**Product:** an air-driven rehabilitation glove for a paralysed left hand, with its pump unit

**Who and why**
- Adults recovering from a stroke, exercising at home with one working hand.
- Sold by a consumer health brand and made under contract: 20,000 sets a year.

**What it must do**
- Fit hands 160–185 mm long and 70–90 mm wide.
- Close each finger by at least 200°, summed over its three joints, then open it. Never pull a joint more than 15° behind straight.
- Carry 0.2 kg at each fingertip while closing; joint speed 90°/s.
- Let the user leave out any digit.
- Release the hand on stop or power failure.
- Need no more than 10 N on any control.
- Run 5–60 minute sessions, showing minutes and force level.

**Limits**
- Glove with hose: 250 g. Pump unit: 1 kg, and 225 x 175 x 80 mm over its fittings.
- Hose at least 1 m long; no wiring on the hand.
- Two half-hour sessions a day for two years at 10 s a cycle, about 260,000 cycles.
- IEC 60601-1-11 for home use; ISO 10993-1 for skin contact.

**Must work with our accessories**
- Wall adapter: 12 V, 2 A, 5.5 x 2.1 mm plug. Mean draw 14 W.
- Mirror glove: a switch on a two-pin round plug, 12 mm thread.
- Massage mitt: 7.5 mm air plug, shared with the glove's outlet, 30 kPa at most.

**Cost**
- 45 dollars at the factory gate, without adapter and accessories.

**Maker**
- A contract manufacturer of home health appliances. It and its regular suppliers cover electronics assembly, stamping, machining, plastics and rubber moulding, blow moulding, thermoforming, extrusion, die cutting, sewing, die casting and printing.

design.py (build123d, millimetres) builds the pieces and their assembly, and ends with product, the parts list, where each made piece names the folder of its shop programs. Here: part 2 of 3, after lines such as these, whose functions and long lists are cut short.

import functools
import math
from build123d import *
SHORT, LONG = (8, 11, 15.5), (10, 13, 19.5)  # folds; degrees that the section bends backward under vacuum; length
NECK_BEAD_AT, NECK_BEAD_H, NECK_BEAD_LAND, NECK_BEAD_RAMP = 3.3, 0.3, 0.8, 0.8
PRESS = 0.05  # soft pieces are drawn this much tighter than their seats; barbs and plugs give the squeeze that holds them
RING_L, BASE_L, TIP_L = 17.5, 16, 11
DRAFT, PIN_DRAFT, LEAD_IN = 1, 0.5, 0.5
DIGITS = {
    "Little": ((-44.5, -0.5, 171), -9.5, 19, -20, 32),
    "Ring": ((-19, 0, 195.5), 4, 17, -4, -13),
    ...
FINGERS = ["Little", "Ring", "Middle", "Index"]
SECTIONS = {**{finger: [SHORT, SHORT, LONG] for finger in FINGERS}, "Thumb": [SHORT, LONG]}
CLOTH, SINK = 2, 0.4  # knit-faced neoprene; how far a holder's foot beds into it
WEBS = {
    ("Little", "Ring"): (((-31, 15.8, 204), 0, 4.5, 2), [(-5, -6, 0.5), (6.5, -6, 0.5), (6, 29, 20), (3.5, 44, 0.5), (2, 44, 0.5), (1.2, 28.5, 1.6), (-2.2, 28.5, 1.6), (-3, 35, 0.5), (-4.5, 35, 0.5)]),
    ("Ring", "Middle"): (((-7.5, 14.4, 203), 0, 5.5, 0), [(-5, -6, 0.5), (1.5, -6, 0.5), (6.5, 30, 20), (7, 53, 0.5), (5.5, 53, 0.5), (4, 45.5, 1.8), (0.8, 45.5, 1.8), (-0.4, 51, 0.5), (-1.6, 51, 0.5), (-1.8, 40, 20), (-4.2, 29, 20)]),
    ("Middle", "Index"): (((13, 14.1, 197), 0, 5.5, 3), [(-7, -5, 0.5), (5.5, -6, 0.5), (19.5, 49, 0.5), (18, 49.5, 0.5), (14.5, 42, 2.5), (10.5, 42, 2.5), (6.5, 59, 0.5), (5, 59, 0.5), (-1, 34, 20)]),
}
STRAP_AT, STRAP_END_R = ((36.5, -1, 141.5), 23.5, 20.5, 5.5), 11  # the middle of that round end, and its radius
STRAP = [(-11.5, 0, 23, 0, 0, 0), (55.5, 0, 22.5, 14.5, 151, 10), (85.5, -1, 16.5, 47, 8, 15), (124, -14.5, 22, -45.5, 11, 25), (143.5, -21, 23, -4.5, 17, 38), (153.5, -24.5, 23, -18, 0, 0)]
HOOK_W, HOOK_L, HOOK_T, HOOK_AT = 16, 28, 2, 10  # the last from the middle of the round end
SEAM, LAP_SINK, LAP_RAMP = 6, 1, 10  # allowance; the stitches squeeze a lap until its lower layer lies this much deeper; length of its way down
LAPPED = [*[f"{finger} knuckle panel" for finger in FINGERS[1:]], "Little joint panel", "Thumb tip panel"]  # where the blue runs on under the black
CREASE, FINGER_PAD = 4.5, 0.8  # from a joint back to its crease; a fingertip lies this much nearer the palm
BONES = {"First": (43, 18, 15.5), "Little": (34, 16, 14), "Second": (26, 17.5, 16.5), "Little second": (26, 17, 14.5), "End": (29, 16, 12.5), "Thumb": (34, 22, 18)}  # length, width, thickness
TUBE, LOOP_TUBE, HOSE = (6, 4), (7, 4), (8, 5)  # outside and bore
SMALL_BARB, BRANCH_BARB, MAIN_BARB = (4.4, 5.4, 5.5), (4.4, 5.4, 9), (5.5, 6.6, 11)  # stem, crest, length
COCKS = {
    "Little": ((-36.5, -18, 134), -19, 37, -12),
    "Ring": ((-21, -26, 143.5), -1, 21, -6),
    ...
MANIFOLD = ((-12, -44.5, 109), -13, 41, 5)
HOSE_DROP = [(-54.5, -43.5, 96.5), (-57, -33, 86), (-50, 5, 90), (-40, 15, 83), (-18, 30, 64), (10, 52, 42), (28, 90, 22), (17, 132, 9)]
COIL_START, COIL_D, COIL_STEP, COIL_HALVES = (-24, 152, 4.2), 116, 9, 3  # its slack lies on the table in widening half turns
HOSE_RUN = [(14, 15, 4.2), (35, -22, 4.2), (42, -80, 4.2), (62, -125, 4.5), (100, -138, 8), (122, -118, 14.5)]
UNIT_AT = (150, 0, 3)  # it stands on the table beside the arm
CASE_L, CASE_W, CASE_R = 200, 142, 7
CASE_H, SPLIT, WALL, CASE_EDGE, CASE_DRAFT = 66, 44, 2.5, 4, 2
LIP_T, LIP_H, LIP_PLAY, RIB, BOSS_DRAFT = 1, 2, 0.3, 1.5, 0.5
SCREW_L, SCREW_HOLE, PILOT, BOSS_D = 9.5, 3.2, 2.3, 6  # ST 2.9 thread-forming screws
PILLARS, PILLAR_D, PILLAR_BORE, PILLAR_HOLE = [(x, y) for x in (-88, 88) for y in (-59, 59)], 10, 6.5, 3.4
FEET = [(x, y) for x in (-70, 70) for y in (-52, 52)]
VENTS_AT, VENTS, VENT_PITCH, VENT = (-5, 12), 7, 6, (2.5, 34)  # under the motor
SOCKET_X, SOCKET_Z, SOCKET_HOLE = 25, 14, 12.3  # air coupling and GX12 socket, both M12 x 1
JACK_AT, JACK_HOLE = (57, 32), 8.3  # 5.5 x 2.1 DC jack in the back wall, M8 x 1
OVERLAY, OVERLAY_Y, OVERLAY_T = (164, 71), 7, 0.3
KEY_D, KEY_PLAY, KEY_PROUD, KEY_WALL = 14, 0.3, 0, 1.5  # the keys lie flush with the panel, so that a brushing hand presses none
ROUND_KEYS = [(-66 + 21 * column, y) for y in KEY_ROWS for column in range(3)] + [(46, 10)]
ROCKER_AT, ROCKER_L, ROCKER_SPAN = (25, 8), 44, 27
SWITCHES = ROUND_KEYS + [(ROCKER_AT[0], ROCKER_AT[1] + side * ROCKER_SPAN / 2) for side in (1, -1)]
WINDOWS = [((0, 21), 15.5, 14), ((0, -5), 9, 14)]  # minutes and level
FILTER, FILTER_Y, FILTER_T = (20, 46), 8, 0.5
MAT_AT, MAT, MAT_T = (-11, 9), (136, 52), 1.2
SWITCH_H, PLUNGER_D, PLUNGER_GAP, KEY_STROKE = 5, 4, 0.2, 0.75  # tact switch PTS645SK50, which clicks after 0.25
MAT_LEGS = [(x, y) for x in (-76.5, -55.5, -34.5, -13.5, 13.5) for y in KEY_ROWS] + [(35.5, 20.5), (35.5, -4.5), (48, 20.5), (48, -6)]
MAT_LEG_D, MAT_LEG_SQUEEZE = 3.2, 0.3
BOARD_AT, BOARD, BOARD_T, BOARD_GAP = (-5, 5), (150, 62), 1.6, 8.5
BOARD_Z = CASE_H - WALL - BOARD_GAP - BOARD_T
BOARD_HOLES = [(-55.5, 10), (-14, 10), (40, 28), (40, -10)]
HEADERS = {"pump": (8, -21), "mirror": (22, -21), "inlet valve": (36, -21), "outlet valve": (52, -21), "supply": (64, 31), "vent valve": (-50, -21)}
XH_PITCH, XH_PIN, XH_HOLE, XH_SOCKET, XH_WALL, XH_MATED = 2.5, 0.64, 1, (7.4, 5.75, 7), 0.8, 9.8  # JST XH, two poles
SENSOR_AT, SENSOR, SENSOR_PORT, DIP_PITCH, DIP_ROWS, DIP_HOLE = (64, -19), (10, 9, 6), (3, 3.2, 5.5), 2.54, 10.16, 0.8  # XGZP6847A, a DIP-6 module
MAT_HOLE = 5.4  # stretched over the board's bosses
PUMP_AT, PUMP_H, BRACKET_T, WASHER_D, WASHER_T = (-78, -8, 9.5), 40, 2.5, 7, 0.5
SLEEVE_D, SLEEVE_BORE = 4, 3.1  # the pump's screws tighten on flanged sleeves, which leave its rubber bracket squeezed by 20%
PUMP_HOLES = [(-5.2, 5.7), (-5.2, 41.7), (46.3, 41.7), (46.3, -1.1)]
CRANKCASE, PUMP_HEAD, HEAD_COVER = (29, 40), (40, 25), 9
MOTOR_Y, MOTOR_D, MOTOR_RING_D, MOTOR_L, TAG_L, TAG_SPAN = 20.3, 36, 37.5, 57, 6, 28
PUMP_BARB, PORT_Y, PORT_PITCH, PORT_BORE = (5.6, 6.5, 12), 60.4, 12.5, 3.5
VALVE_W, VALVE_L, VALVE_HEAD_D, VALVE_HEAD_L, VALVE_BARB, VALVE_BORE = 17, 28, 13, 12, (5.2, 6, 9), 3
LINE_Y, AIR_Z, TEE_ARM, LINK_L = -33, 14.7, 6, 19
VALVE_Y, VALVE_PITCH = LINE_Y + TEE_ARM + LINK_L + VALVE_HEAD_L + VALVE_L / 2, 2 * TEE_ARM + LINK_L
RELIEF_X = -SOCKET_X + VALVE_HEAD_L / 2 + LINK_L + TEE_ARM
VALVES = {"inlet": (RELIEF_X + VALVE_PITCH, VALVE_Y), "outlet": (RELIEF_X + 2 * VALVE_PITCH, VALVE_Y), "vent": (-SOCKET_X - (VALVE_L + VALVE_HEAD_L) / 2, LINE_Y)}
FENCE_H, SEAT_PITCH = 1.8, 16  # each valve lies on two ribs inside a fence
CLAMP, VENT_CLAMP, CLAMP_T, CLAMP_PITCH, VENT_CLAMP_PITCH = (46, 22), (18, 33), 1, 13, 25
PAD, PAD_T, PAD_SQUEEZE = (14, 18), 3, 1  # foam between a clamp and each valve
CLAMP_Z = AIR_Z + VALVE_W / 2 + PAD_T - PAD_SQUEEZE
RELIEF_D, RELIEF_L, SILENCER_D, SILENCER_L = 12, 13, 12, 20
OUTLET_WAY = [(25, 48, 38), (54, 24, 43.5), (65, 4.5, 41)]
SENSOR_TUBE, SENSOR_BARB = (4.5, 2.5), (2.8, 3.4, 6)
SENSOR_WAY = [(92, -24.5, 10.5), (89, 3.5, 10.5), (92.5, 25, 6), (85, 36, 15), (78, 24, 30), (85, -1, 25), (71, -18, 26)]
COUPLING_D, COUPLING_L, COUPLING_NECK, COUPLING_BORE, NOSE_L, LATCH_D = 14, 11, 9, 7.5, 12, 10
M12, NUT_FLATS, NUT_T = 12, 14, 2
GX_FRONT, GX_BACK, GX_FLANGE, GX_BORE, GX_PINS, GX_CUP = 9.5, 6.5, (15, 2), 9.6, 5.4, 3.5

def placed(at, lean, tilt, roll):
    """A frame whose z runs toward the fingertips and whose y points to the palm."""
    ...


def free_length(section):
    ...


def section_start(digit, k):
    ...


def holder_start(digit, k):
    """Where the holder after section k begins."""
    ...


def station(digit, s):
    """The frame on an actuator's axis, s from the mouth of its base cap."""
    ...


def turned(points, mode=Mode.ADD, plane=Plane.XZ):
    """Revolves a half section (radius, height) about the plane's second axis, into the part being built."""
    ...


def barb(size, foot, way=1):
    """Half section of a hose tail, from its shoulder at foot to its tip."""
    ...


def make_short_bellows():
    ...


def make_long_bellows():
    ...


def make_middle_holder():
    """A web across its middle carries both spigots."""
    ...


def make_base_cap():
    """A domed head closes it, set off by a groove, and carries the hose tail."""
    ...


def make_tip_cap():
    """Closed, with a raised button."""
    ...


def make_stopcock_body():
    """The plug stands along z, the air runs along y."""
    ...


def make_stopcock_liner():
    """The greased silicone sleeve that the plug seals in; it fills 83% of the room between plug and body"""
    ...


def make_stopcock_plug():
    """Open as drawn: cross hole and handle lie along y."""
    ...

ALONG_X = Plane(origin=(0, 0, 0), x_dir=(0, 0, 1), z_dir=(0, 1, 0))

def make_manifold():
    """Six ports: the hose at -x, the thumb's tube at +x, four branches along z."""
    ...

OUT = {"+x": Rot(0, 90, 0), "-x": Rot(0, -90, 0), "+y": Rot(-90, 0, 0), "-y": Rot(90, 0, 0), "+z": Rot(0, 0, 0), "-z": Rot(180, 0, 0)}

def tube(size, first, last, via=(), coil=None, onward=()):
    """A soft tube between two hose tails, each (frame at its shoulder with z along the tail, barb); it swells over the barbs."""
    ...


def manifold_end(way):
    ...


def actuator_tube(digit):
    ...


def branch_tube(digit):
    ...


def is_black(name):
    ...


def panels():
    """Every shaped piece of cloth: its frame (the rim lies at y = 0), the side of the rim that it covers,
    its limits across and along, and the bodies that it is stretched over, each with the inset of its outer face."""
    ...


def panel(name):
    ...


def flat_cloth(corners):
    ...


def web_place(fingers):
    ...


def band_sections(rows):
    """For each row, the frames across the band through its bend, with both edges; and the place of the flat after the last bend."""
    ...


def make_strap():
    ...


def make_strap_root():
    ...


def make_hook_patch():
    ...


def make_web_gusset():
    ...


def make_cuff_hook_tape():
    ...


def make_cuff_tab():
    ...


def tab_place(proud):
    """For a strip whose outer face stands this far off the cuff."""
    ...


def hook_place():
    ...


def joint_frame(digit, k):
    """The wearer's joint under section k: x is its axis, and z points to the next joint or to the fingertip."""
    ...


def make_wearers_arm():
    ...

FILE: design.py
def bone(kind):
    """One link of a digit, round about its own joint at z = 0, and cut off at the crease of the next."""
    length, width, thick = BONES[kind]
    end, pad = (length - thick / 2, FINGER_PAD) if kind == "End" else (length, 0)
    with BuildPart() as part:
        with BuildSketch(Plane.YZ):
            with Locations((pad, end / 2)):
                SlotOverall(end + thick, thick, rotation=90)
        extrude(amount=width / 2, both=True)
        fillet(part.edges().filter_by(Axis.X, reverse=True), thick / 2 - 0.3)
        if kind != "End":
            with Locations((0, 0, length)):
                Box(2 * width, 2 * thick, 2 * CREASE, mode=Mode.SUBTRACT)
                Box(2 * width, 2 * thick, thick, align=(Align.CENTER, Align.CENTER, Align.MIN), mode=Mode.SUBTRACT)
    return part.part


def make_wearers_first_bone():
    return bone("First")


def make_wearers_little_bone():
    return bone("Little")


def make_wearers_second_bone():
    return bone("Second")


def make_wearers_little_second_bone():
    return bone("Little second")


def make_wearers_end_bone():
    return bone("End")


def make_wearers_thumb_bone():
    return bone("Thumb")


# ================================================================ the panels and tubes by name
def make_hand_back():
    return panel("Hand back")


def make_little_hand_panel():
    return panel("Little hand panel")


def make_little_knuckle_panel():
    return panel("Little knuckle panel")


def make_little_joint_panel():
    return panel("Little joint panel")


def make_little_tip_panel():
    return panel("Little tip panel")


def make_little_pocket():
    return panel("Little pocket")


def make_ring_knuckle_panel():
    return panel("Ring knuckle panel")


def make_ring_joint_panel():
    return panel("Ring joint panel")


def make_ring_tip_panel():
    return panel("Ring tip panel")


def make_ring_pocket():
    return panel("Ring pocket")


def make_middle_knuckle_panel():
    return panel("Middle knuckle panel")


def make_middle_joint_panel():
    return panel("Middle joint panel")


def make_middle_tip_panel():
    return panel("Middle tip panel")


def make_middle_pocket():
    return panel("Middle pocket")


def make_index_knuckle_panel():
    return panel("Index knuckle panel")


def make_index_joint_panel():
    return panel("Index joint panel")


def make_index_tip_panel():
    return panel("Index tip panel")


def make_index_pocket():
    return panel("Index pocket")


def make_outer_web():
    return flat_cloth(WEBS["Little", "Ring"][1])


def make_middle_web():
    return flat_cloth(WEBS["Ring", "Middle"][1])


def make_inner_web():
    return flat_cloth(WEBS["Middle", "Index"][1])


def make_thumb_root_panel():
    return panel("Thumb root panel")


def make_thumb_knuckle_panel():
    return panel("Thumb knuckle panel")


def make_thumb_tip_panel():
    return panel("Thumb tip panel")


def make_thumb_pocket():
    return panel("Thumb pocket")


def make_cuff_back():
    return panel("Cuff back")


def make_cuff_outer_flap():
    return panel("Cuff outer flap")


def make_cuff_inner_flap():
    return panel("Cuff inner flap")


def make_little_actuator_tube():
    return actuator_tube("Little")


def make_little_branch_tube():
    return branch_tube("Little")


def make_ring_actuator_tube():
    return actuator_tube("Ring")


def make_ring_branch_tube():
    return branch_tube("Ring")


def make_middle_actuator_tube():
    return actuator_tube("Middle")


def make_middle_branch_tube():
    return branch_tube("Middle")


def make_index_actuator_tube():
    return actuator_tube("Index")


def make_index_branch_tube():
    return branch_tube("Index")


def make_thumb_actuator_tube():
    return actuator_tube("Thumb")


def make_thumb_branch_tube():
    return branch_tube("Thumb")


# ================================================================ pump unit: case and panel
def post(places, base, top, diameter, mode=Mode.ADD):
    """Drafted posts or cored holes in the part being built; diameter at the free end, which is top."""
    with BuildPart(mode=Mode.PRIVATE) as one:
        turned([(0, base), (diameter / 2 + abs(top - base) * math.tan(math.radians(BOSS_DRAFT)), base), (diameter / 2, top), (0, top)])
    for x, y in places:
        add(Pos(x, y, 0) * one.part, mode=mode)


def tray(depth):
    """A case half from the split plane; a negative depth goes down."""
    with BuildPart() as part:
        for inset, mode in ((0, Mode.ADD), (WALL, Mode.SUBTRACT)):
            with BuildPart(mode=mode) as skin:
                with BuildSketch(Plane.XY.offset(SPLIT)):
                    RectangleRounded(CASE_L - 2 * inset, CASE_W - 2 * inset, CASE_R - inset)
                extrude(amount=abs(depth) - inset, dir=(0, 0, depth), taper=CASE_DRAFT)
                fillet(skin.edges().group_by(Axis.Z)[0 if depth < 0 else -1], CASE_EDGE - inset)
    return part.part


def lip_band(play):
    with BuildSketch(Plane.XY.offset(SPLIT), mode=Mode.PRIVATE) as band:
        for inset, mode in ((WALL - LIP_T - play, Mode.ADD), (WALL + play, Mode.SUBTRACT)):
            RectangleRounded(CASE_L - 2 * inset, CASE_W - 2 * inset, CASE_R - inset, mode=mode)
    return band.sketch


def wall_frame(x, z, side):
    """On the outside of the front (-1) or back (1) wall; z points out, y up."""
    return Pos(x, side * (CASE_W / 2 - (SPLIT - z) * math.tan(math.radians(CASE_DRAFT))), z) * Rot(0, 0, 90 + 90 * side) * Rot(90 + CASE_DRAFT, 0, 0)


def wall_holes():
    """Middle, diameter and side of each hole for a socket."""
    return [((wall_frame(x, z, side) * Pos(0, 0, -WALL / 2)).position, d, side) for x, z, d, side in
            ((-SOCKET_X, SOCKET_Z, SOCKET_HOLE, -1), (SOCKET_X, SOCKET_Z, SOCKET_HOLE, -1), (*JACK_AT, JACK_HOLE, 1))]


def pump_bosses():
    return [(PUMP_AT[0] + x, PUMP_AT[1] + y) for x, y in PUMP_HOLES]


def clamp_places():
    """Middle and screw pitch of the clamp over the inlet and outlet valves, and of the vent valve's."""
    return [((VALVES["inlet"][0] + VALVE_PITCH / 2, VALVE_Y), CLAMP_PITCH), (VALVES["vent"], VENT_CLAMP_PITCH)]


def clamp_bosses():
    return [(x, y + side * pitch / 2) for (x, y), pitch in clamp_places() for side in (-1, 1)]


def valve_seat(name):
    """Under a valve, with y along it."""
    return Pos(*VALVES[name]) * Rot(0, 0, 90 * (name == "vent"))


def make_lower_case():
    shell, band, seat = tray(-SPLIT), lip_band(0), AIR_Z - VALVE_W / 2 - WALL
    with BuildPart() as part:
        add(shell)
        extrude(band, amount=LIP_H)
        post(PILLARS, WALL, SPLIT, PILLAR_D)
        with BuildSketch(Plane.XY.offset(WALL)):  # ribs tie the pillars to the end walls
            with Locations(*[(math.copysign((abs(x) + CASE_L / 2 - WALL - 0.5) / 2, x), y) for x, y in PILLARS]):
                Rectangle(CASE_L / 2 - WALL - 0.5 - abs(PILLARS[0][0]), RIB + 0.3)
        extrude(amount=SPLIT / 3, taper=BOSS_DRAFT)
        post(PILLARS, 0, SPLIT - WALL, PILLAR_BORE, Mode.SUBTRACT)
        post(PILLARS, SPLIT - WALL, SPLIT, PILLAR_HOLE, Mode.SUBTRACT)
        post(pump_bosses(), WALL, PUMP_AT[2], BOSS_D)
        post(pump_bosses(), PUMP_AT[2], WALL, PILOT - 0.1, Mode.SUBTRACT)
        post(clamp_bosses(), WALL, CLAMP_Z, BOSS_D)
        post(clamp_bosses(), CLAMP_Z, CLAMP_Z - SCREW_L, PILOT - 0.1, Mode.SUBTRACT)
        post(clamp_bosses(), 0, CLAMP_Z - SCREW_L - RIB, SCREW_HOLE, Mode.SUBTRACT)
        with BuildSketch(Plane.XY.offset(WALL)):  # a fence round each valve
            with Locations(*map(valve_seat, VALVES)):
                RectangleRounded(VALVE_W + 2 * (LIP_PLAY + RIB), VALVE_L + 2 * (LIP_PLAY + RIB), RIB)
                Rectangle(VALVE_W + 2 * LIP_PLAY, VALVE_L + 2 * LIP_PLAY, mode=Mode.SUBTRACT)
        extrude(amount=seat + FENCE_H, taper=BOSS_DRAFT)
        with BuildSketch(Plane.XY.offset(WALL)):  # and the ribs that it lies on
            with Locations(*map(valve_seat, VALVES)), GridLocations(0, SEAT_PITCH, 1, 2):
                Rectangle(VALVE_W + RIB, RIB)
        extrude(amount=seat, taper=BOSS_DRAFT)
        with BuildSketch():
            with Locations(VENTS_AT), GridLocations(VENT_PITCH, 0, VENTS, 1):
                SlotOverall(VENT[1], VENT[0], rotation=90)
        extrude(amount=WALL, mode=Mode.SUBTRACT)
        for middle, diameter, _ in wall_holes():
            with Locations(middle):
                Cylinder(diameter / 2, 2 * WALL, rotation=(90, 0, 0), mode=Mode.SUBTRACT)
    return part.part


def key_outlines(grow):
    """The keys seen from above, larger by grow all round."""
    with BuildSketch(mode=Mode.PRIVATE) as keys:
        with Locations(*ROUND_KEYS):
            Circle(KEY_D / 2 + grow)
        with Locations(ROCKER_AT):
            SlotOverall(ROCKER_L + 2 * grow, KEY_D + 2 * grow, rotation=90)
    return keys.sketch


def window_outlines(grow):
    with BuildSketch(mode=Mode.PRIVATE) as windows:
        for middle, width, height in WINDOWS:
            with Locations(middle):
                RectangleRounded(width + 2 * grow, height + 2 * grow, 1)
    return windows.sketch


def make_upper_case():
    shell, rebate, ceiling, board_top = tray(CASE_H - SPLIT), lip_band(LIP_PLAY), CASE_H - WALL, BOARD_Z + BOARD_T
    openings = Pos(0, 0, ceiling) * (key_outlines(KEY_PLAY) + window_outlines(0.3))
    with BuildPart() as part:
        add(shell)
        extrude(rebate, amount=LIP_H + LIP_PLAY, mode=Mode.SUBTRACT)
        post(PILLARS, ceiling, SPLIT, BOSS_D)
        post(PILLARS, SPLIT, ceiling, PILOT - 0.2, Mode.SUBTRACT)
        post(BOARD_HOLES, ceiling, board_top, BOSS_D)
        post(BOARD_HOLES, board_top, ceiling, PILOT - 0.1, Mode.SUBTRACT)
        for (length, width), y, depth in ((OVERLAY, OVERLAY_Y, OVERLAY_T), (FILTER, FILTER_Y, OVERLAY_T + FILTER_T)):
            with BuildSketch(Plane.XY.offset(CASE_H)):
                with Locations((0, y)):
                    RectangleRounded(length + 2 * KEY_PLAY, width + 2 * KEY_PLAY, 2)
            extrude(amount=-depth, mode=Mode.SUBTRACT)
        extrude(openings, amount=WALL, mode=Mode.SUBTRACT)
    return part.part


def make_panel_overlay():
    cut_outs = key_outlines(KEY_PLAY) + window_outlines(0)
    with BuildPart() as part:
        with BuildSketch():
            with Locations((0, OVERLAY_Y)):
                RectangleRounded(*OVERLAY, 2)
            add(cut_outs, mode=Mode.SUBTRACT)
        extrude(amount=OVERLAY_T)
    return part.part


def make_display_filter():
    with BuildPart() as part:
        with BuildSketch():
            RectangleRounded(*FILTER, 2)
        extrude(amount=FILTER_T)
    return part.part


def make_keypad():
    """Its mat lies under the lid, at z = 0, and is stretched over the board's bosses; its legs press it against the lid, and a plunger stands over each switch."""
    keys, hollows, windows, top = key_outlines(0), key_outlines(-KEY_WALL), window_outlines(1), WALL + KEY_PROUD
    with BuildPart() as part:
        with BuildSketch():
            with Locations(MAT_AT):
                RectangleRounded(*MAT, 4)
            add(windows, mode=Mode.SUBTRACT)
            with Locations(*BOARD_HOLES):
                Circle(MAT_HOLE / 2, mode=Mode.SUBTRACT)
        extrude(amount=-MAT_T)
        extrude(keys, amount=top)
        fillet(part.edges().group_by(Axis.Z)[-1], 0.8)
        extrude(Pos(0, 0, -MAT_T) * hollows, amount=MAT_T + top - KEY_WALL, mode=Mode.SUBTRACT)
        post(SWITCHES, top - KEY_WALL, SWITCH_H + PLUNGER_GAP - BOARD_GAP, PLUNGER_D)
        post(MAT_LEGS, -MAT_T, -BOARD_GAP - MAT_LEG_SQUEEZE, MAT_LEG_D)
    return part.part


def header_pins(name):
    return [(HEADERS[name][0] + side * XH_PITCH / 2, HEADERS[name][1]) for side in (-1, 1)]


def sensor_pins():
    return [(column * DIP_PITCH, side * DIP_ROWS / 2) for column in (-1, 0, 1) for side in (-1, 1)]


def make_control_board():
    with BuildPart() as part:
        with BuildSketch():
            with Locations(BOARD_AT):
                RectangleRounded(*BOARD, 2)
            with Locations(*BOARD_HOLES):
                Circle(SCREW_HOLE / 2, mode=Mode.SUBTRACT)
            with Locations(*[pin for name in HEADERS for pin in header_pins(name)]):
                Circle(XH_HOLE / 2, mode=Mode.SUBTRACT)
            with Locations(SENSOR_AT), Locations(*sensor_pins()):
                Circle(DIP_HOLE / 2, mode=Mode.SUBTRACT)
        extrude(amount=BOARD_T)
    return part.part


def clamp(size, pitch):
    with BuildPart() as part:
        with BuildSketch():
            RectangleRounded(*size, 3)
            with GridLocations(0, pitch, 1, 2):
                Circle(SCREW_HOLE / 2, mode=Mode.SUBTRACT)
        extrude(amount=CLAMP_T)
    return part.part


def make_valve_clamp():
    return clamp(CLAMP, CLAMP_PITCH)


def make_vent_clamp():
    return clamp(VENT_CLAMP, VENT_CLAMP_PITCH)


def make_valve_pad():
    with BuildPart() as part:
        with BuildSketch():
            RectangleRounded(*PAD, 1)
        extrude(amount=PAD_T)
    return part.part


# ================================================================ pump unit: bought parts
ON_FLOOR = (Align.CENTER, Align.CENTER, Align.MIN)


def hose_tail(frame, size, bore, depth):
    """Adds a barbed tail along the frame's z, bored to depth behind its shoulder."""
    plane = Plane(frame * Rot(90, 0, 0))
    turned([(0, 0), *barb(size, 0), (0, size[2])], plane=plane)
    turned([(0, -depth), (bore / 2, -depth), (bore / 2, size[2]), (0, size[2])], Mode.SUBTRACT, plane)


def pump_port(name):
    return Pos(PUMP_HEAD[0], PORT_Y, (PUMP_H + (PORT_PITCH if name == "outlet" else -PORT_PITCH)) / 2) * OUT["+x"]


def make_pump_head():
    """Crankcase and diaphragm head; the motor's axis runs along x."""
    top = CRANKCASE[1] + PUMP_HEAD[1]
    with BuildPart() as part:
        with Locations((0, 0, BRACKET_T)):
            Box(*CRANKCASE, PUMP_H - BRACKET_T, align=Align.MIN)
        with Locations((0, CRANKCASE[1], BRACKET_T)):
            Box(*PUMP_HEAD, PUMP_H - BRACKET_T, align=Align.MIN)
        with Locations((PUMP_HEAD[0] / 2, top - HEAD_COVER, PUMP_H)):  # seam of the valve cover
            Box(PUMP_HEAD[0], 0.6, 1, mode=Mode.SUBTRACT)
        with BuildSketch(Plane.XZ.offset(-top)):  # flutes of the cover
            with Locations((PUMP_HEAD[0] / 2, (PUMP_H + BRACKET_T) / 2)), GridLocations(0, 4.5, 1, 7):
                SlotOverall(PUMP_HEAD[0] - 12, 2.2)
        extrude(amount=1, mode=Mode.SUBTRACT)
        for name in ("inlet", "outlet"):
            hose_tail(pump_port(name), PUMP_BARB, PORT_BORE, 10)
    return part.part


def motor_tags():
    return [(CRANKCASE[0] + MOTOR_L + TAG_L, MOTOR_Y, (PUMP_H + BRACKET_T + side * TAG_SPAN) / 2) for side in (1, -1)]


def make_pump_motor():
    axis = Plane(Pos(CRANKCASE[0], MOTOR_Y, (PUMP_H + BRACKET_T) / 2) * ALONG_X.location)
    can, ring = MOTOR_D / 2, MOTOR_RING_D / 2
    with BuildPart() as part:
        turned([(0, 0), (can, 0), (can, 4), (ring, 4), (ring, 38), (can, 38), (can, MOTOR_L - 1), (can - 1, MOTOR_L), (6.5, MOTOR_L), (6.5, MOTOR_L + 3), (0, MOTOR_L + 3)], plane=axis)
        with Locations(*motor_tags()):
            Box(TAG_L, 3, 0.5, align=(Align.MAX, Align.CENTER, Align.CENTER))
    return part.part


def make_pump_bracket():
    with BuildPart() as part:
        with BuildSketch():
            Rectangle(PUMP_HEAD[0], CRANKCASE[1] + PUMP_HEAD[1], align=Align.MIN)
            with Locations(*[((x + PUMP_HEAD[0] / 2) / 2, y) for x, y in PUMP_HOLES]):
                SlotCenterToCenter(PUMP_HOLES[2][0] - PUMP_HEAD[0] / 2, 10)
            with Locations(*PUMP_HOLES):
                Circle(SLEEVE_D / 2 + 0.05, mode=Mode.SUBTRACT)
        extrude(amount=BRACKET_T)
    return part.part


def valve_port(name):
    """Of a valve that lies along z, its head up: the common port is open to the rear one at rest, to the head's when the coil pulls."""
    return {"common": Pos(VALVE_HEAD_D / 2, 0, (VALVE_L + VALVE_HEAD_L) / 2) * OUT["+x"],
            "head": Pos(0, 0, VALVE_L / 2 + VALVE_HEAD_L), "rear": Pos(0, 0, -VALVE_L / 2) * OUT["-z"]}[name]


def valve_place(name):
    head, turn = {"inlet": ("+y", 180), "outlet": ("-y", 90), "vent": ("+x", -90)}[name]
    return Pos(*VALVES[name], AIR_Z) * OUT[head] * Rot(0, 0, turn)


def valve_tags(name):
    return [(valve_seat(name) * Pos(side * 3, (VALVE_L / 2 - 1.5) * (-1 if name == "inlet" else 1), AIR_Z + VALVE_W / 2)).position for side in (-1, 1)]


def make_solenoid_valve():
    with BuildPart() as part:
        Box(VALVE_W, VALVE_W, VALVE_L)
        chamfer(part.edges().filter_by(Axis.Z), 1)
        with Locations((0, 0, VALVE_L / 2)):
            Cylinder(VALVE_HEAD_D / 2, VALVE_HEAD_L, align=ON_FLOOR)
        with Locations(valve_port("common")):
            Cylinder(HOSE[0] / 2, 3, align=(Align.CENTER, Align.CENTER, Align.MAX))
        hose_tail(valve_port("common"), VALVE_BARB, VALVE_BORE, VALVE_HEAD_D / 2)
        hose_tail(valve_port("head"), VALVE_BARB, VALVE_BORE, 2)
        hose_tail(valve_port("rear"), VALVE_BARB, VALVE_BORE, VALVE_L + (VALVE_HEAD_L + VALVE_BORE) / 2 + 0.5)
    return part.part


def make_silencer():
    """A foam-filled cap on a rubber neck: the inlet's filter, the outlet's and the vent's muffler."""
    r, neck, depth = SILENCER_D / 2, VALVE_BARB[0] / 2 - PRESS, VALVE_BARB[2]
    with BuildPart() as part:
        turned([(neck, 0), (neck + 2, 0), (neck + 2, depth - 2), (r, depth), (r, SILENCER_L), (VALVE_BORE / 2, SILENCER_L), (VALVE_BORE / 2, depth + 1), (neck, depth + 1)])
    return part.part


def tee_port(way):
    return OUT[way] * Pos(0, 0, TEE_ARM)


def tee_place(name):
    """The relief tee's branch points up, the others' to their valves."""
    return Pos(RELIEF_X, LINE_Y, AIR_Z) if name == "relief" else Pos(VALVES[name][0], LINE_Y, AIR_Z) * OUT["+y"]


def tee(last_barb, last_bore):
    with BuildPart() as part:
        Cylinder(HOSE[0] / 2, 2 * TEE_ARM, rotation=(0, 90, 0))
        Cylinder(HOSE[0] / 2 - 0.3, TEE_ARM, align=ON_FLOOR)
        for way, size, bore in (("-x", VALVE_BARB, VALVE_BORE), ("+z", VALVE_BARB, VALVE_BORE - 0.2), ("+x", last_barb, last_bore)):
            hose_tail(tee_port(way), size, bore, TEE_ARM + 2)
    return part.part


def make_tee():
    return tee(VALVE_BARB, VALVE_BORE)


def make_sensor_tee():
    return tee(SENSOR_BARB, SENSOR_BARB[0] / 2)

def make_pressure_sensor():
    """z = 0 on the board."""
    with BuildPart() as part:
        Box(*SENSOR, align=ON_FLOOR)
        with BuildSketch(Plane.XY.offset(1)):
            with GridLocations(DIP_PITCH, 0, 3, 1):
                Rectangle(0.5, DIP_ROWS + 0.3)
        extrude(amount=0.3)
        with BuildSketch(Plane.XY.offset(1)):
            with Locations(*sensor_pins()):
                Rectangle(0.5, 0.3)
        extrude(amount=-4)
        hose_tail(Pos(0, 0, SENSOR[2]), SENSOR_PORT, 1, 2)
    return part.part


def make_relief_valve():
    r = RELIEF_D / 2
    with BuildPart() as part:
        turned([(0, 0), (r - 1, 0), (r, 1), (r, RELIEF_L - 3), (r - 1.5, RELIEF_L - 3), (r - 1.5, RELIEF_L), (1, RELIEF_L), (1, RELIEF_L - 3), (0, RELIEF_L - 3)])
        hose_tail(OUT["-z"], VALVE_BARB, VALVE_BORE, 3)
    return part.part


def make_air_socket():
    """Quick coupling with a thumb latch on top; z = 0 on the panel."""
    r, floor = COUPLING_D / 2, COUPLING_L - NOSE_L - 0.5
    with BuildPart() as part:
        turned([(0, -COUPLING_NECK), (M12 / 2, -COUPLING_NECK), (M12 / 2, 0), (r + 0.5, 0), (r + 0.5, 2), (r, 2), (r, COUPLING_L), (0, COUPLING_L)])
        with BuildSketch(Plane.XZ.offset(1 - r)):
            with Locations((0, COUPLING_L - LATCH_D / 2)):
                Circle(LATCH_D / 2)
        extrude(amount=-3)
        turned([(0, floor), (COUPLING_BORE / 2, floor), (COUPLING_BORE / 2, COUPLING_L - LEAD_IN), (COUPLING_BORE / 2 + LEAD_IN, COUPLING_L), (0, COUPLING_L)], Mode.SUBTRACT)
        hose_tail(Pos(0, 0, -COUPLING_NECK) * OUT["-z"], VALVE_BARB, VALVE_BORE, COUPLING_NECK)
    return part.part


def make_air_plug():
    """The coupling's insert, with its O-ring; z = 0 on the socket's mouth."""
    r, seal = COUPLING_BORE / 2 - 0.1, COUPLING_BORE / 2
    with BuildPart() as part:
        turned([(0, -NOSE_L), (r - LEAD_IN, -NOSE_L), (r, LEAD_IN - NOSE_L), (r, 2 - NOSE_L), (seal, 2 - NOSE_L), (seal, 3.5 - NOSE_L), (r, 3.5 - NOSE_L), (r, 0), (M12 / 2, 0), (M12 / 2, 5), (0, 5)])
        hose_tail(Pos(0, 0, 5), MAIN_BARB, VALVE_BORE, NOSE_L + 5)
    return part.part


def make_panel_nut():
    with BuildPart() as part:
        with BuildSketch():
            RegularPolygon(NUT_FLATS / 2, 6, major_radius=False)
            Circle(M12 / 2, mode=Mode.SUBTRACT)
        extrude(amount=NUT_T)
    return part.part


def make_mirror_socket():
    """GX12 panel socket with two pins; z = 0 on the panel's back."""
    flange, thick = GX_FLANGE[0] / 2, GX_FLANGE[1]
    with BuildPart() as part:
        turned([(0, -GX_BACK), (M12 / 2, -GX_BACK), (M12 / 2, -thick), (flange, -thick), (flange, 0), (M12 / 2, 0), (M12 / 2, GX_FRONT - 0.4), (M12 / 2 - 0.4, GX_FRONT), (GX_BORE / 2, GX_FRONT), (GX_BORE / 2, 1), (0, 1)])
        with BuildSketch(Plane.XY.offset(-GX_BACK - GX_CUP)):
            with PolarLocations(GX_PINS / 2, 2):
                Circle(0.5)
        extrude(amount=GX_CUP + GX_BACK + GX_FRONT - 2)
    return part.part


def make_dc_jack():
    with BuildPart() as part:
        turned([(0, -13), (3.25, -13), (3.25, -8), (4, -8), (4, 0), (5, 0), (5, 2), (2.85, 2), (2.85, -8), (1, -8), (1, 0), (0, 0)])
    return part.part


def make_jack_nut():
    with BuildPart() as part:
        with BuildSketch():
            RegularPolygon(13 / 2, 6, major_radius=False)
            Circle(4, mode=Mode.SUBTRACT)
        extrude(amount=4)
    return part.part


def make_lead_socket():
    length, width, height = XH_SOCKET
    with BuildPart() as part:
        Box(length, width, height, align=ON_FLOOR)
        with Locations((0, 0, 1.5)):
            Box(length - 2 * XH_WALL, width - 2 * XH_WALL, height, align=ON_FLOOR, mode=Mode.SUBTRACT)
            Box(XH_PITCH, width, height, align=(Align.CENTER, Align.MIN, Align.MIN), mode=Mode.SUBTRACT)  # keyway
        with GridLocations(XH_PITCH, 0, 2, 1):
            Box(XH_PIN, XH_PIN, 3.4, align=(Align.CENTER, Align.CENTER, Align.MAX))
    return part.part


def make_lead_plug():
    length, width, _ = XH_SOCKET
    with BuildPart() as part:
        with Locations((0, 0, 1.5)):
            Box(length - 2 * XH_WALL - 0.1, width - 2 * XH_WALL - 0.1, XH_MATED - 1.5, align=ON_FLOOR)
            Box(XH_PITCH - 0.2, width / 2, XH_MATED - 1.5, align=(Align.CENTER, Align.MIN, Align.MIN))  # key
    return part.part


def make_screw():
    with BuildPart() as part:
        turned([(0, -SCREW_L), (0.3, -SCREW_L), (1.45, 2.3 - SCREW_L), (1.45, 0), (2.75, 0), (2.75, 1.4), (1.8, 2.4), (0, 2.4)])
        with BuildSketch(Plane.XY.offset(2.4)):
            Rectangle(2.8, 0.6)
            Rectangle(0.6, 2.8)
        extrude(amount=-1.3, mode=Mode.SUBTRACT)
    return part.part


def make_washer():
    with BuildPart() as part:
        turned([(SCREW_HOLE / 2, 0), (WASHER_D / 2, 0), (WASHER_D / 2, WASHER_T), (SCREW_HOLE / 2, WASHER_T)])
    return part.part


def make_sleeve():
    with BuildPart() as part:
        turned([(SLEEVE_BORE / 2, 0), (WASHER_D / 2, 0), (WASHER_D / 2, WASHER_T), (SLEEVE_D / 2, WASHER_T), (SLEEVE_D / 2, BRACKET_T), (SLEEVE_BORE / 2, BRACKET_T)])
    return part.part


def make_foot():
    with BuildPart() as part:
        turned([(0, 0), (5, 0), (4.2, -UNIT_AT[2]), (0, -UNIT_AT[2])])
    return part.part


# ================================================================ pump unit: tubes
def air_socket_place():
    return wall_frame(-SOCKET_X, SOCKET_Z, -1)


def relief_place():
    return tee_place("relief") * Pos(0, 0, TEE_ARM + LINK_L)


def sensor_place():
    return Pos(*SENSOR_AT, BOARD_Z) * OUT["-z"]


def valve_end(valve, port):
    return valve_place(valve) * valve_port(port), VALVE_BARB


def tee_end(name, way):
    return tee_place(name) * tee_port(way), VALVE_BARB


def make_pump_inlet_tube():
    return tube(HOSE, (Pos(*PUMP_AT) * pump_port("inlet"), PUMP_BARB), valve_end("inlet", "common"))


def make_pump_outlet_tube():
    return tube(HOSE, (Pos(*PUMP_AT) * pump_port("outlet"), PUMP_BARB), valve_end("outlet", "common"), OUTLET_WAY)


def make_vacuum_tube():
    return tube(HOSE, valve_end("inlet", "rear"), tee_end("inlet", "+z"))


def make_link_tube():
    return tube(HOSE, (Location(), VALVE_BARB), (Pos(0, 0, LINK_L) * OUT["-z"], VALVE_BARB))


def make_sensor_tube():
    return tube(SENSOR_TUBE, (tee_place("outlet") * tee_port("+x"), SENSOR_BARB), (sensor_place() * Pos(0, 0, SENSOR[2]), SENSOR_PORT), SENSOR_WAY)


def make_socket_tube():
    return tube(HOSE, valve_end("vent", "common"), (air_socket_place() * Pos(0, 0, -COUPLING_NECK) * OUT["-z"], VALVE_BARB))


def make_supply_hose():
    here = Vector(COIL_START)
    with BuildLine() as coil:
        for half in range(COIL_HALVES):
            side = (-1) ** (half + 1)
            here = TangentArc(here, here + (0, side * (COIL_D + half * COIL_STEP), 0), tangent=(side, 0, 0)) @ 1
    plug = Pos(*UNIT_AT) * air_socket_place() * Pos(0, 0, COUPLING_L + 5), MAIN_BARB
    return tube(HOSE, manifold_end("-x"), plug, HOSE_DROP, coil.wire(), HOSE_RUN)


def fast_to(digit, k):
    """The body that carries a digit's holder k: the base cap (0) is on the hand."""
    return f"{digit.lower()} link {k}" if k else "base"


def way(frame, x=0, y=0, z=0):
    """A direction of a frame, in the product."""
    return [round(v, 4) for v in (frame * Pos(x, y, z)).position - frame.position]


def spot(frame, x=0, y=0, z=0):
    return [round(v, 2) for v in (frame * Pos(x, y, z)).position]


if __name__ == "__main__":
    sections = [(digit, k, section) for digit in DIGITS for k, section in enumerate(SECTIONS[digit])]
    shorts, longs = ([(digit, k) for digit, k, section in sections if section == kind] for kind in (SHORT, LONG))
    mouth = lambda digit, k: station(digit, section_start(digit, k)) * Rot(0, 0, DIGITS[digit][4])
    middle = lambda digit, k: mouth(digit, k) * Pos(0, 0, -NECK_BEAD_AT) * Rot(SECTIONS[digit][k][1] / 2, 0, 0) * Pos(0, 0, free_length(SECTIONS[digit][k]) / 2 + NECK_BEAD_AT)
    seat = lambda digit, k: station(digit, holder_start(digit, k))
    cock = lambda digit: placed(*COCKS[digit]) * Rot(90, 0, 0)
    sewn = lambda name: panels()[name][0]
    short_bellows, long_bellows, base_cap, middle_holder, tip_cap = make_short_bellows(), make_long_bellows(), make_base_cap(), make_middle_holder(), make_tip_cap()
    webs = dict(zip(("Outer web", "Middle web", "Inner web"), WEBS))
    strap = placed(*STRAP_AT)
    strap_root = strap * band_sections(STRAP)[1]
    cock_body, cock_liner, cock_plug = make_stopcock_body(), make_stopcock_liner(), make_stopcock_plug()
    first_bone, second_bone, end_bone = make_wearers_first_bone(), make_wearers_second_bone(), make_wearers_end_bone()
    unit = Pos(*UNIT_AT)
    pump, air, mirror, jack = unit * Pos(*PUMP_AT), unit * air_socket_place(), unit * wall_frame(SOCKET_X, SOCKET_Z, -1), unit * wall_frame(*JACK_AT, 1)
    behind = Pos(0, 0, -WALL) * OUT["-z"]
    headers = {name: unit * Pos(*at, BOARD_Z) * OUT["-z"] for name, at in HEADERS.items()}
    room_ports = [unit * valve_end("inlet", "head")[0], unit * valve_end("outlet", "rear")[0], unit * valve_end("vent", "rear")[0]]
    link_ports = [valve_end("outlet", "head"), tee_end("outlet", "-x"), tee_end("inlet", "-x"), tee_end("relief", "+z"), tee_end("relief", "-x")]
    sleeves = [unit * Pos(x, y, PUMP_AT[2]) for x, y in pump_bosses()]
    washers = [at * Pos(0, 0, BRACKET_T) for at in sleeves]
    screws = ([at * Pos(0, 0, WASHER_T) for at in washers] + [unit * Pos(x, y, CLAMP_Z + CLAMP_T) for x, y in clamp_bosses()]
              + [unit * Pos(x, y, BOARD_Z) * OUT["-z"] for x, y in BOARD_HOLES] + [unit * Pos(x, y, SPLIT - WALL) * OUT["-z"] for x, y in PILLARS])
    screw, washer, foot, valve, silencer = make_screw(), make_washer(), make_foot(), make_solenoid_valve(), make_silencer()
    plain_tee, link_tube = make_tee(), make_link_tube()
    panel_nut, lead_socket, lead_plug, sleeve, valve_pad = make_panel_nut(), make_lead_socket(), make_lead_plug(), make_sleeve(), make_valve_pad()
    assembly = Compound(children=[
        sewn("Hand back") * make_hand_back(),  # Hand back-1
        sewn("Little hand panel") * make_little_hand_panel(),  # Little hand panel-1
        sewn("Little knuckle panel") * make_little_knuckle_panel(),  # Little knuckle panel-1
        sewn("Little joint panel") * make_little_joint_panel(),  # Little joint panel-1
        sewn("Little tip panel") * make_little_tip_panel(),  # Little tip panel-1
        sewn("Little pocket") * make_little_pocket(),  # Little pocket-1
        sewn("Ring knuckle panel") * make_ring_knuckle_panel(),  # Ring knuckle panel-1
        sewn("Ring joint panel") * make_ring_joint_panel(),  # Ring joint panel-1
        sewn("Ring tip panel") * make_ring_tip_panel(),  # Ring tip panel-1
        sewn("Ring pocket") * make_ring_pocket(),  # Ring pocket-1
        sewn("Middle knuckle panel") * make_middle_knuckle_panel(),  # Middle knuckle panel-1
        sewn("Middle joint panel") * make_middle_joint_panel(),  # Middle joint panel-1
        sewn("Middle tip panel") * make_middle_tip_panel(),  # Middle tip panel-1
        sewn("Middle pocket") * make_middle_pocket(),  # Middle pocket-1
        sewn("Index knuckle panel") * make_index_knuckle_panel(),  # Index knuckle panel-1
        sewn("Index joint panel") * make_index_joint_panel(),  # Index joint panel-1
        sewn("Index tip panel") * make_index_tip_panel(),  # Index tip panel-1
        sewn("Index pocket") * make_index_pocket(),  # Index pocket-1
        web_place(webs["Outer web"]) * make_outer_web(),  # Outer web-1
        web_place(webs["Middle web"]) * make_middle_web(),  # Middle web-1
        web_place(webs["Inner web"]) * make_inner_web(),  # Inner web-1
        sewn("Thumb root panel") * make_thumb_root_panel(),  # Thumb root panel-1
        sewn("Thumb knuckle panel") * make_thumb_knuckle_panel(),  # Thumb knuckle panel-1
        sewn("Thumb tip panel") * make_thumb_tip_panel(),  # Thumb tip panel-1
        sewn("Thumb pocket") * make_thumb_pocket(),  # Thumb pocket-1
        sewn("Cuff back") * make_cuff_back(),  # Cuff back-1
        sewn("Cuff outer flap") * make_cuff_outer_flap(),  # Cuff outer flap-1
        sewn("Cuff inner flap") * make_cuff_inner_flap(),  # Cuff inner flap-1
        tab_place(HOOK_T) * make_cuff_hook_tape(),  # Cuff hook tape-1
        tab_place(HOOK_T + CLOTH) * make_cuff_tab(),  # Cuff tab-1
        strap * make_strap(),  # Strap-1
        strap_root * make_strap_root(),  # Strap root-1
        hook_place() * make_hook_patch(),  # Hook patch-1
        strap * Pos(0, CLOTH + HOOK_T, 0) * make_web_gusset(),  # Web gusset-1
        *[station(digit, -BASE_L) * base_cap for digit in DIGITS],  # Base cap
        *[middle(*at) * short_bellows for at in shorts],  # Short bellows
        *[seat(*at) * middle_holder for at in shorts],  # Middle holder
        *[middle(*at) * long_bellows for at in longs],  # Long bellows
        *[seat(*at) * tip_cap for at in longs],  # Tip cap
        *[cock(digit) * cock_body for digit in DIGITS],  # Stopcock body
        *[cock(digit) * cock_liner for digit in DIGITS],  # Stopcock liner
        *[cock(digit) * cock_plug for digit in DIGITS],  # Stopcock plug
        placed(*MANIFOLD) * make_manifold(),  # Manifold-1
        make_little_actuator_tube(),  # Little actuator tube-1
        make_little_branch_tube(),  # Little branch tube-1
        make_ring_actuator_tube(),  # Ring actuator tube-1
        make_ring_branch_tube(),  # Ring branch tube-1
        make_middle_actuator_tube(),  # Middle actuator tube-1
        make_middle_branch_tube(),  # Middle branch tube-1
        make_index_actuator_tube(),  # Index actuator tube-1
        make_index_branch_tube(),  # Index branch tube-1
        make_thumb_actuator_tube(),  # Thumb actuator tube-1
        make_thumb_branch_tube(),  # Thumb branch tube-1
        make_wearers_arm(),  # Wearer's arm-1
        joint_frame("Little", 0) * make_wearers_little_bone(),  # Wearer's little phalanx-1
        *[joint_frame(finger, 0) * first_bone for finger in FINGERS[1:]],  # Wearer's first phalanx
        joint_frame("Little", 1) * make_wearers_little_second_bone(),  # Wearer's little second phalanx-1
        *[joint_frame(finger, 1) * second_bone for finger in FINGERS[1:]],  # Wearer's second phalanx
        joint_frame("Thumb", 0) * make_wearers_thumb_bone(),  # Wearer's thumb phalanx-1
        *[joint_frame(*at) * end_bone for at in longs],  # Wearer's end phalanx
        make_supply_hose(),  # Supply hose-1
        unit * make_lower_case(),  # Lower case-1
        unit * make_upper_case(),  # Upper case-1
        unit * Pos(0, 0, CASE_H - OVERLAY_T) * make_panel_overlay(),  # Panel overlay-1
        unit * Pos(0, FILTER_Y, CASE_H - OVERLAY_T - FILTER_T) * make_display_filter(),  # Display filter-1
        unit * Pos(0, 0, CASE_H - WALL) * make_keypad(),  # Keypad-1
        unit * Pos(0, 0, BOARD_Z) * make_control_board(),  # Control board-1
        *[at * lead_socket for at in headers.values()],  # Lead socket
        *[at * lead_plug for at in headers.values()],  # Lead plug
        unit * sensor_place() * make_pressure_sensor(),  # Pressure sensor-1
        pump * make_pump_head(),  # Pump head-1
        pump * make_pump_motor(),  # Pump motor-1
        pump * make_pump_bracket(),  # Pump bracket-1
        *[unit * valve_place(name) * valve for name in VALVES],  # Solenoid valve
        *[at * silencer for at in room_ports],  # Silencer
        unit * Pos(*clamp_places()[0][0], CLAMP_Z) * make_valve_clamp(),  # Valve clamp-1
        unit * Pos(*clamp_places()[1][0], CLAMP_Z) * make_vent_clamp(),  # Vent clamp-1
        *[unit * valve_seat(name) * Pos(0, 0, CLAMP_Z - PAD_T) * valve_pad for name in VALVES],  # Valve pad
        *[unit * tee_place(name) * plain_tee for name in ("inlet", "relief")],  # Tee
        unit * tee_place("outlet") * make_sensor_tee(),  # Sensor tee-1
        unit * relief_place() * make_relief_valve(),  # Relief valve-1
        unit * make_pump_inlet_tube(),  # Pump inlet tube-1
        unit * make_pump_outlet_tube(),  # Pump outlet tube-1
        unit * make_vacuum_tube(),  # Vacuum tube-1
        *[unit * at * link_tube for at, _ in link_ports],  # Link tube
        unit * make_sensor_tube(),  # Sensor tube-1
        unit * make_socket_tube(),  # Socket tube-1
        air * make_air_socket(),  # Air socket-1
        air * Pos(0, 0, COUPLING_L) * make_air_plug(),  # Air plug-1
        mirror * Pos(0, 0, -WALL) * make_mirror_socket(),  # Mirror socket-1
        *[at * panel_nut for at in (air * behind, mirror)],  # Panel nut
        jack * make_dc_jack(),  # DC jack-1
        jack * behind * make_jack_nut(),  # Jack nut-1
        *[at * sleeve for at in sleeves],  # Sleeve
        *[at * washer for at in washers],  # Washer
        *[at * screw for at in screws],  # Screw
        *[unit * Pos(x, y, 0) * foot for x, y in FEET],  # Foot
    ])

    def made(name, material, finish, **more):
        return {name: {"folder": name.lower().replace(" ", "_"), "material": material, "finish": finish, **more}}

    def cut_tube(size, finish):
        return {"bought": f"silicone tube {size[1]} x {size[0]}, 70 Shore A, cut to length", "material": "silicone", "finish": finish, "tube": size[0]}

    black_cloth, blue_cloth, black, white = "#1a1a1c fabric", "#1256cc fabric", "#232325 plastic", "white plastic"
    wearer = {"bought": "wearer's left hand, medium", "material": "silicone", "finish": "#e3b097 rubber", "prop": True}
    pieces = {
        **{name: made(name, "fabric", black_cloth if is_black(name) else blue_cloth, flexible=True)[name] for name in panels()},
        **{name: made(name, "fabric", blue_cloth, flexible=True)[name] for name in (*webs, "Strap")},
        **{name: made(name, "fabric", black_cloth, flexible=True)[name] for name in ("Strap root", "Web gusset", "Cuff hook tape", "Cuff tab")}, **made("Hook patch", "fabric", black_cloth),
        **made("Short bellows", "silicone", "#232325 rubber", flexible=True), **made("Long bellows", "silicone", "#232325 rubber", flexible=True),
        **made("Base cap", "PP", black), **made("Middle holder", "PP", black), **made("Tip cap", "PP", black),
        **made("Stopcock body", "acetal (POM)", white), **made("Stopcock liner", "silicone", "#f2f2f4 rubber"), **made("Stopcock plug", "acetal (POM)", white),
        **made("Manifold", "PP", "#efe9e6 plastic"),
        **{f"{digit} {kind} tube": cut_tube(LOOP_TUBE if (digit, kind) == ("Thumb", "branch") else TUBE, "#232325 rubber") for digit in DIGITS for kind in ("actuator", "branch")},
        **{f"Wearer's {part}": wearer for part in ("arm", "first phalanx", "little phalanx", "second phalanx", "little second phalanx", "thumb phalanx", "end phalanx")},
    }

    # A section has 128 mm2 of piston: it thrusts with 17 N at the working 130 kPa and pulls with 9 N at -70 kPa, until the posts butt. Ranges are the wearer's, counted from that stop.
    # Its lever is 20 mm about the joint while the cloth is slack, and 12 mm about the cloth once that has stretched 5 mm and carries the thrust.
    # The peak is that of a straight joint: 0.34 N m, less a sixth for the cloth's stretch. The torque falls as the folds open and the section arches,
    # so each joint is rated at the least that it gets, closing or opening, in a fist of 230 degrees: 70 at the knuckle, 90 at the middle joint and 70 at the end joint.
    JOINTS = {**{finger: [("knuckle", 90, 0.08), ("middle joint", 110, 0.03), ("end joint", 70, 0.08)] for finger in FINGERS},
              "Thumb": [("base joint", 55, 0.09), ("end joint", 80, 0.08)]}  # flexion, rated N m
    PEAK = 0.28
    bodies, joins, joints, drives, slings, stops = {"base": []}, [], [], [], [], []
    sewing, tacking, closing, fitting, plumbing = [], [], [], [], []
    for n, digit in enumerate(DIGITS, 1):
        # The panel under the base cap, and the one over each joint
        root = {"Little": "Little hand panel-1", "Thumb": "Thumb root panel-1"}.get(digit, "Hand back-1")
        cloth = [f"{digit} {name} panel-1" for name in ("knuckle", *["joint"] * (digit != "Thumb"), "tip")]
        near = {"Little": ["little phalanx-1", "little second phalanx-1"], "Thumb": ["thumb phalanx-1"]}.get(digit, [f"first phalanx-{n - 1}", f"second phalanx-{n - 1}"])
        bones = [f"Wearer's {name}" for name in (*near, f"end phalanx-{n}")]
        holder_before, base = f"Base cap-{n}", station(digit, 0)
        joins += [[holder_before, root, "sew"], [cloth[0], root, "sew"], [cloth[1], cloth[0], "sew"], [f"{digit} pocket-1", cloth[-1], "sew"]]
        tacking.append({"put": [holder_before], "from": way(base, y=-1), "travel": 25})
        for k, (section, (joint, flexion, rated)) in enumerate(zip(SECTIONS[digit], JOINTS[digit])):
            last, m = section == LONG, (longs if section == LONG else shorts).index((digit, k)) + 1
            folds, holder_after = (f"Long bellows-{m}", f"Tip cap-{m}") if last else (f"Short bellows-{m}", f"Middle holder-{m}")
            on, moves, name, frame = fast_to(digit, k), fast_to(digit, k + 1), f"{digit.lower()} {joint}", joint_frame(digit, k)
            pair = [cloth[k], folds] if k and not last else [folds, cloth[k]]
            bodies[on].append(pair[0])
            bodies[moves] = [holder_after, bones[k], pair[1]] + [f"{digit} pocket-1"] * last
            joins += [[folds, holder_before, "press"], [folds, holder_after, "press"], [holder_after, cloth[k], "sew"]]
            if not last and (k or digit != "Little"):  # two panels meet under this holder
                joins.append([holder_after, cloth[k + 1], "sew"])
            joints.append({"name": name, "type": "hinge", "on": on, "moves": moves, "at": spot(frame), "axis": way(frame, x=-1), "range": [0, section[1] + flexion], "flexes": cloth[k]})
            stops.append({"joint": name, "at": 0, "between": [holder_after, holder_before]})
            drives.append({"joint": name, "by": pair, "rated": rated, "peak": PEAK, "speed": 90})
            slings += [[copy, on, moves] for copy in [folds, cloth[k]] + [f"{digit} pocket-1"] * last]
            sewing.append({"put": [cloth[k]], "from": way(sewn(cloth[k][:-2]), y=1 if cloth[k][:-2] in LAPPED else -1), "travel": 20})
            tacking.append({"put": [holder_after], "from": way(seat(digit, k), y=-1, z=1), "travel": 35})
            fitting.append({"put": [folds], "in_place": "threaded"})
            holder_before = holder_after
        closing.append({"put": [f"{digit} pocket-1"], "from": way(sewn(f"{digit} pocket"), y=1), "travel": 15})

        body, liner, plug = (f"Stopcock {part}-{n}" for part in ("body", "liner", "plug"))
        upper, lower, name = f"{digit} actuator tube-1", f"{digit} branch tube-1", f"{digit.lower()} stopcock"
        bodies[name + " handle"] = [plug]
        joints.append({"name": name, "type": "hinge", "on": "base", "moves": name + " handle", "at": spot(cock(digit)), "axis": way(cock(digit), z=1), "range": [0, 90], "holds_by": [plug, body]})
        stops += [{"joint": name, "at": angle, "between": [plug, body]} for angle in (0, 90)]
        joins += [[upper, f"Base cap-{n}", "press"], [upper, body, "press"], [lower, body, "press"], [lower, "Manifold-1", "press"], [liner, body, "press"], [plug, body, "snap"]]
        # From the thumb to the little finger, so that each stopcock passes the one before
        plumbing[:0] = [{"put": [upper], "from": way(base, z=-1), "travel": 8},
                        {"group": name, "steps": [{"put": [body]}, *[{"put": [copy], "from": way(cock(digit), z=1), "travel": 18} for copy in (liner, plug)]]},
                        {"put": ["@" + name], "from": way(cock(digit), y=-1), "travel": 8},
                        *[{"put": [lower], "from": way(cock(digit), y=-1), "travel": 8}] * (digit != "Thumb")]
    for (web, fingers), leader in zip(webs.items(), ("Little", "Ring", "Index")):
        bodies[fast_to(leader, 1)].append(f"{web}-1")
        joins += [[f"{web}-1", f"{finger} knuckle panel-1", "sew"] for finger in fingers]
        slings.append([f"{web}-1", *[fast_to(finger, 1) for finger in fingers]])
        sewing.append({"put": [f"{web}-1"], "from": way(web_place(fingers), y=1), "travel": SEAM})
    joins += [[copy, "Hand back-1", "sew"] for copy in ("Little hand panel-1", "Little knuckle panel-1")]
    joins += [[a + "-1", b + "-1", "sew"] for a, b in (("Thumb root panel", "Hand back"), ("Cuff back", "Hand back"), ("Cuff back", "Little hand panel"), ("Cuff outer flap", "Cuff back"), ("Cuff inner flap", "Cuff back"),
                                                      ("Cuff hook tape", "Cuff outer flap"), ("Cuff tab", "Cuff hook tape"), ("Web gusset", "Hand back"),
                                                      ("Web gusset", "Thumb root panel"), ("Strap root", "Cuff back"), ("Strap", "Strap root"), ("Hook patch", "Strap"))]
    wearers = ["Wearer's arm-1"] + [copy for copies in bodies.values() for copy in copies if copy.startswith("Wearer")]
    glove_order = [
        {"put": ["Hand back-1"]}, *[{"put": [name + "-1"], "from": way(sewn(name), y=-1), "travel": 20} for name in ("Little hand panel", "Thumb root panel")], *sewing,
        *tacking, *closing,  # the holders are sewn on while the back lies open, and the pockets after them
        {"put": ["Web gusset-1"], "from": way(hook_place(), z=-1), "travel": 15},
        {"put": ["Cuff back-1"], "from": way(sewn("Cuff back"), y=-1), "travel": 30},
        *[{"put": [name], "from": way(sewn("Cuff back"), y=1), "travel": 30} for name in ("Cuff outer flap-1", "Cuff inner flap-1", "Cuff hook tape-1", "Cuff tab-1")],
        *fitting, *plumbing,  # with the cloth folded between two holders, a section is threaded over both posts and pushed home
        {"put": ["Manifold-1"], "from": way(placed(*MANIFOLD), z=-1), "travel": 14},
        {"put": ["Thumb branch tube-1"], "in_place": "threaded"},
        {"group": "strap", "steps": [{"put": ["Strap-1"]}, {"put": ["Hook patch-1"], "from": way(hook_place(), z=1), "travel": 5},
                                     {"put": ["Strap root-1"], "from": way(strap_root, z=1), "travel": 5}]},
        {"put": ["@strap"], "in_place": "wound"},
        {"put": wearers, "along": "Hand back-1"},  # the hand is laid in with cuff and strap open, a fingertip to each pocket
    ]

    def bought(name, material, finish, grams, **more):
        return {"bought": name, "material": material, "finish": finish, "grams": grams, **more}

    def fine_thread(male, start, end):
        return [{"male": male, "d": M12, "pitch": 1, "from": [0, 0, start], "to": [0, 0, end]}]

    pump_name = "diaphragm air pump 12 V 10 W, 15 l/min, pressure and vacuum, on its rubber bracket"  # it reaches -80 and 200 kPa
    coupling_name, lead_name = "quick coupling with thumb latch, panel socket M12 x 1 and insert with O-ring", "JST XH connector, 2 poles, 3 A"
    tube_ends = {"Pump inlet tube-1": ("Pump head-1", "Solenoid valve-1"), "Pump outlet tube-1": ("Pump head-1", "Solenoid valve-2"),
                 "Vacuum tube-1": ("Solenoid valve-1", "Tee-1"), "Link tube-1": ("Solenoid valve-2", "Sensor tee-1"), "Link tube-2": ("Sensor tee-1", "Tee-1"),
                 "Link tube-3": ("Tee-1", "Tee-2"), "Link tube-4": ("Tee-2", "Relief valve-1"), "Link tube-5": ("Tee-2", "Solenoid valve-3"),
                 "Socket tube-1": ("Solenoid valve-3", "Air socket-1"), "Sensor tube-1": ("Sensor tee-1", "Pressure sensor-1"), "Supply hose-1": ("Manifold-1", "Air plug-1")}
    pieces |= {
        **made("Lower case", "ABS", "#ebe7db plastic"), **made("Upper case", "ABS", "#ebe7db plastic"), **made("Panel overlay", "PET", "#c6c5c9 plastic"),
        **made("Display filter", "PC", "#3a0d12 plastic"), **made("Keypad", "silicone", "#f2f2f4 rubber"), **made("Control board", "FR4", "green"),
        **made("Valve clamp", "galvanised steel DX51D", "zinc steel"), **made("Vent clamp", "galvanised steel DX51D", "zinc steel"), **made("Valve pad", "foam", "black rubber"),
        "Pump head": bought(pump_name, "PA6", "black plastic", 85), "Pump motor": bought(pump_name, "steel", "zinc steel", 210), "Pump bracket": bought(pump_name, "rubber", "black rubber", 10),
        "Solenoid valve": bought("miniature solenoid air valve 3/2, 12 V 2 W, holds at 5 V, vacuum to 2 bar", "steel", "zinc steel", 35),
        "Silencer": bought("push-on air filter and muffler, 5 mm", "silicone", "grey rubber", 2),
        "Tee": bought("barbed hose tee, 5 mm", "PP", white, 1), "Relief valve": bought("relief valve 1.6 bar, 5 mm barb", "acetal (POM)", white, 3),
        "Sensor tee": bought("barbed reducing tee, 5 x 5 x 2.5 mm", "PP", white, 1),
        "Pressure sensor": bought("pressure sensor module XGZP6847A, -100 to 200 kPa, 5 V", "PPS-GF40", "black plastic", 1),
        **{f"{name} tube": cut_tube(HOSE, "#dfe3e4 rubber") for name in ("Pump inlet", "Pump outlet", "Vacuum", "Link", "Socket")},
        "Sensor tube": cut_tube(SENSOR_TUBE, "#dfe3e4 rubber"), "Supply hose": cut_tube(HOSE, "#232325 rubber"),
        "Air socket": bought(coupling_name, "brass, nickel plated", "nickel", 18, threads=fine_thread(True, -COUPLING_NECK, 0)),
        "Air plug": bought(coupling_name, "acetal (POM)", black, 2),
        "Mirror socket": bought("GX aviation connector, 12 mm panel socket, 2 pins, 125 V, 5 A", "zinc alloy, nickel plated", "nickel", 6, threads=fine_thread(True, 0, GX_FRONT)),
        "Panel nut": bought("thin panel nut M12x1, hexagon 14, 2 thick, brass", "brass, nickel plated", "nickel", 1, threads=fine_thread(False, 0, NUT_T)),
        "Lead socket": bought(lead_name, "PA6", white, 0.3), "Lead plug": bought(lead_name, "PA6", white, 0.2),
        "Sleeve": bought("flanged grommet sleeve for M3, 4 x 2, flange 7 x 0.5", "brass", "brass", 0.2),
        "DC jack": {"bought": "JACK 5.5x2.1"}, "Jack nut": {"bought": "ISO4035 M8x1"},
        "Washer": {"bought": "ISO7089 M3"}, "Screw": {"bought": "TAPPING 2.9x9.5"}, "Foot": {"bought": "FOOT 10x3"},
    }
    copies = lambda name, first, last: [f"{name}-{n}" for n in range(first, last + 1)]
    joins += [[copy, end, "press"] for copy, ends in tube_ends.items() for end in ends]
    joins += [[f"Silencer-{n}", f"Solenoid valve-{n}", "press"] for n in (1, 2, 3)] + [[copy, "Lower case-1", "glue"] for copy in copies("Foot", 1, 4)]
    joins += [["Panel overlay-1", "Upper case-1", "glue"], ["Display filter-1", "Panel overlay-1", "glue"], ["Keypad-1", "Upper case-1", "press"]]
    joins += [[copy, "Valve clamp-1", "glue"] for copy in copies("Valve pad", 1, 2)] + [["Valve pad-3", "Vent clamp-1", "glue"]]
    joins += [[copy, "Control board-1", "solder"] for copy in [*copies("Lead socket", 1, len(HEADERS)), "Pressure sensor-1"]]
    root = KEY_D / 2 + KEY_WALL
    keys = [{"name": f"{name} key", "of": "Keypad-1", "box": [[x - root, y - root, -BOARD_GAP], [x + root, y + root, 2 * WALL]],
             "at": spot(unit, x - root, y, CASE_H - WALL), "axis": [0, 1, 0], "range": [0, round(math.degrees(KEY_STROKE / root))]}
            for name, (x, y) in zip(("mirror", "automatic", "massage", "start", "stop", "level", "power", "minus", "plus"), SWITCHES)]

    up, down, left, right = [0, 0, 1], [0, 0, -1], [-1, 0, 0], [1, 0, 0]
    put = lambda names, start, travel: {"put": names, "from": start, "travel": travel}
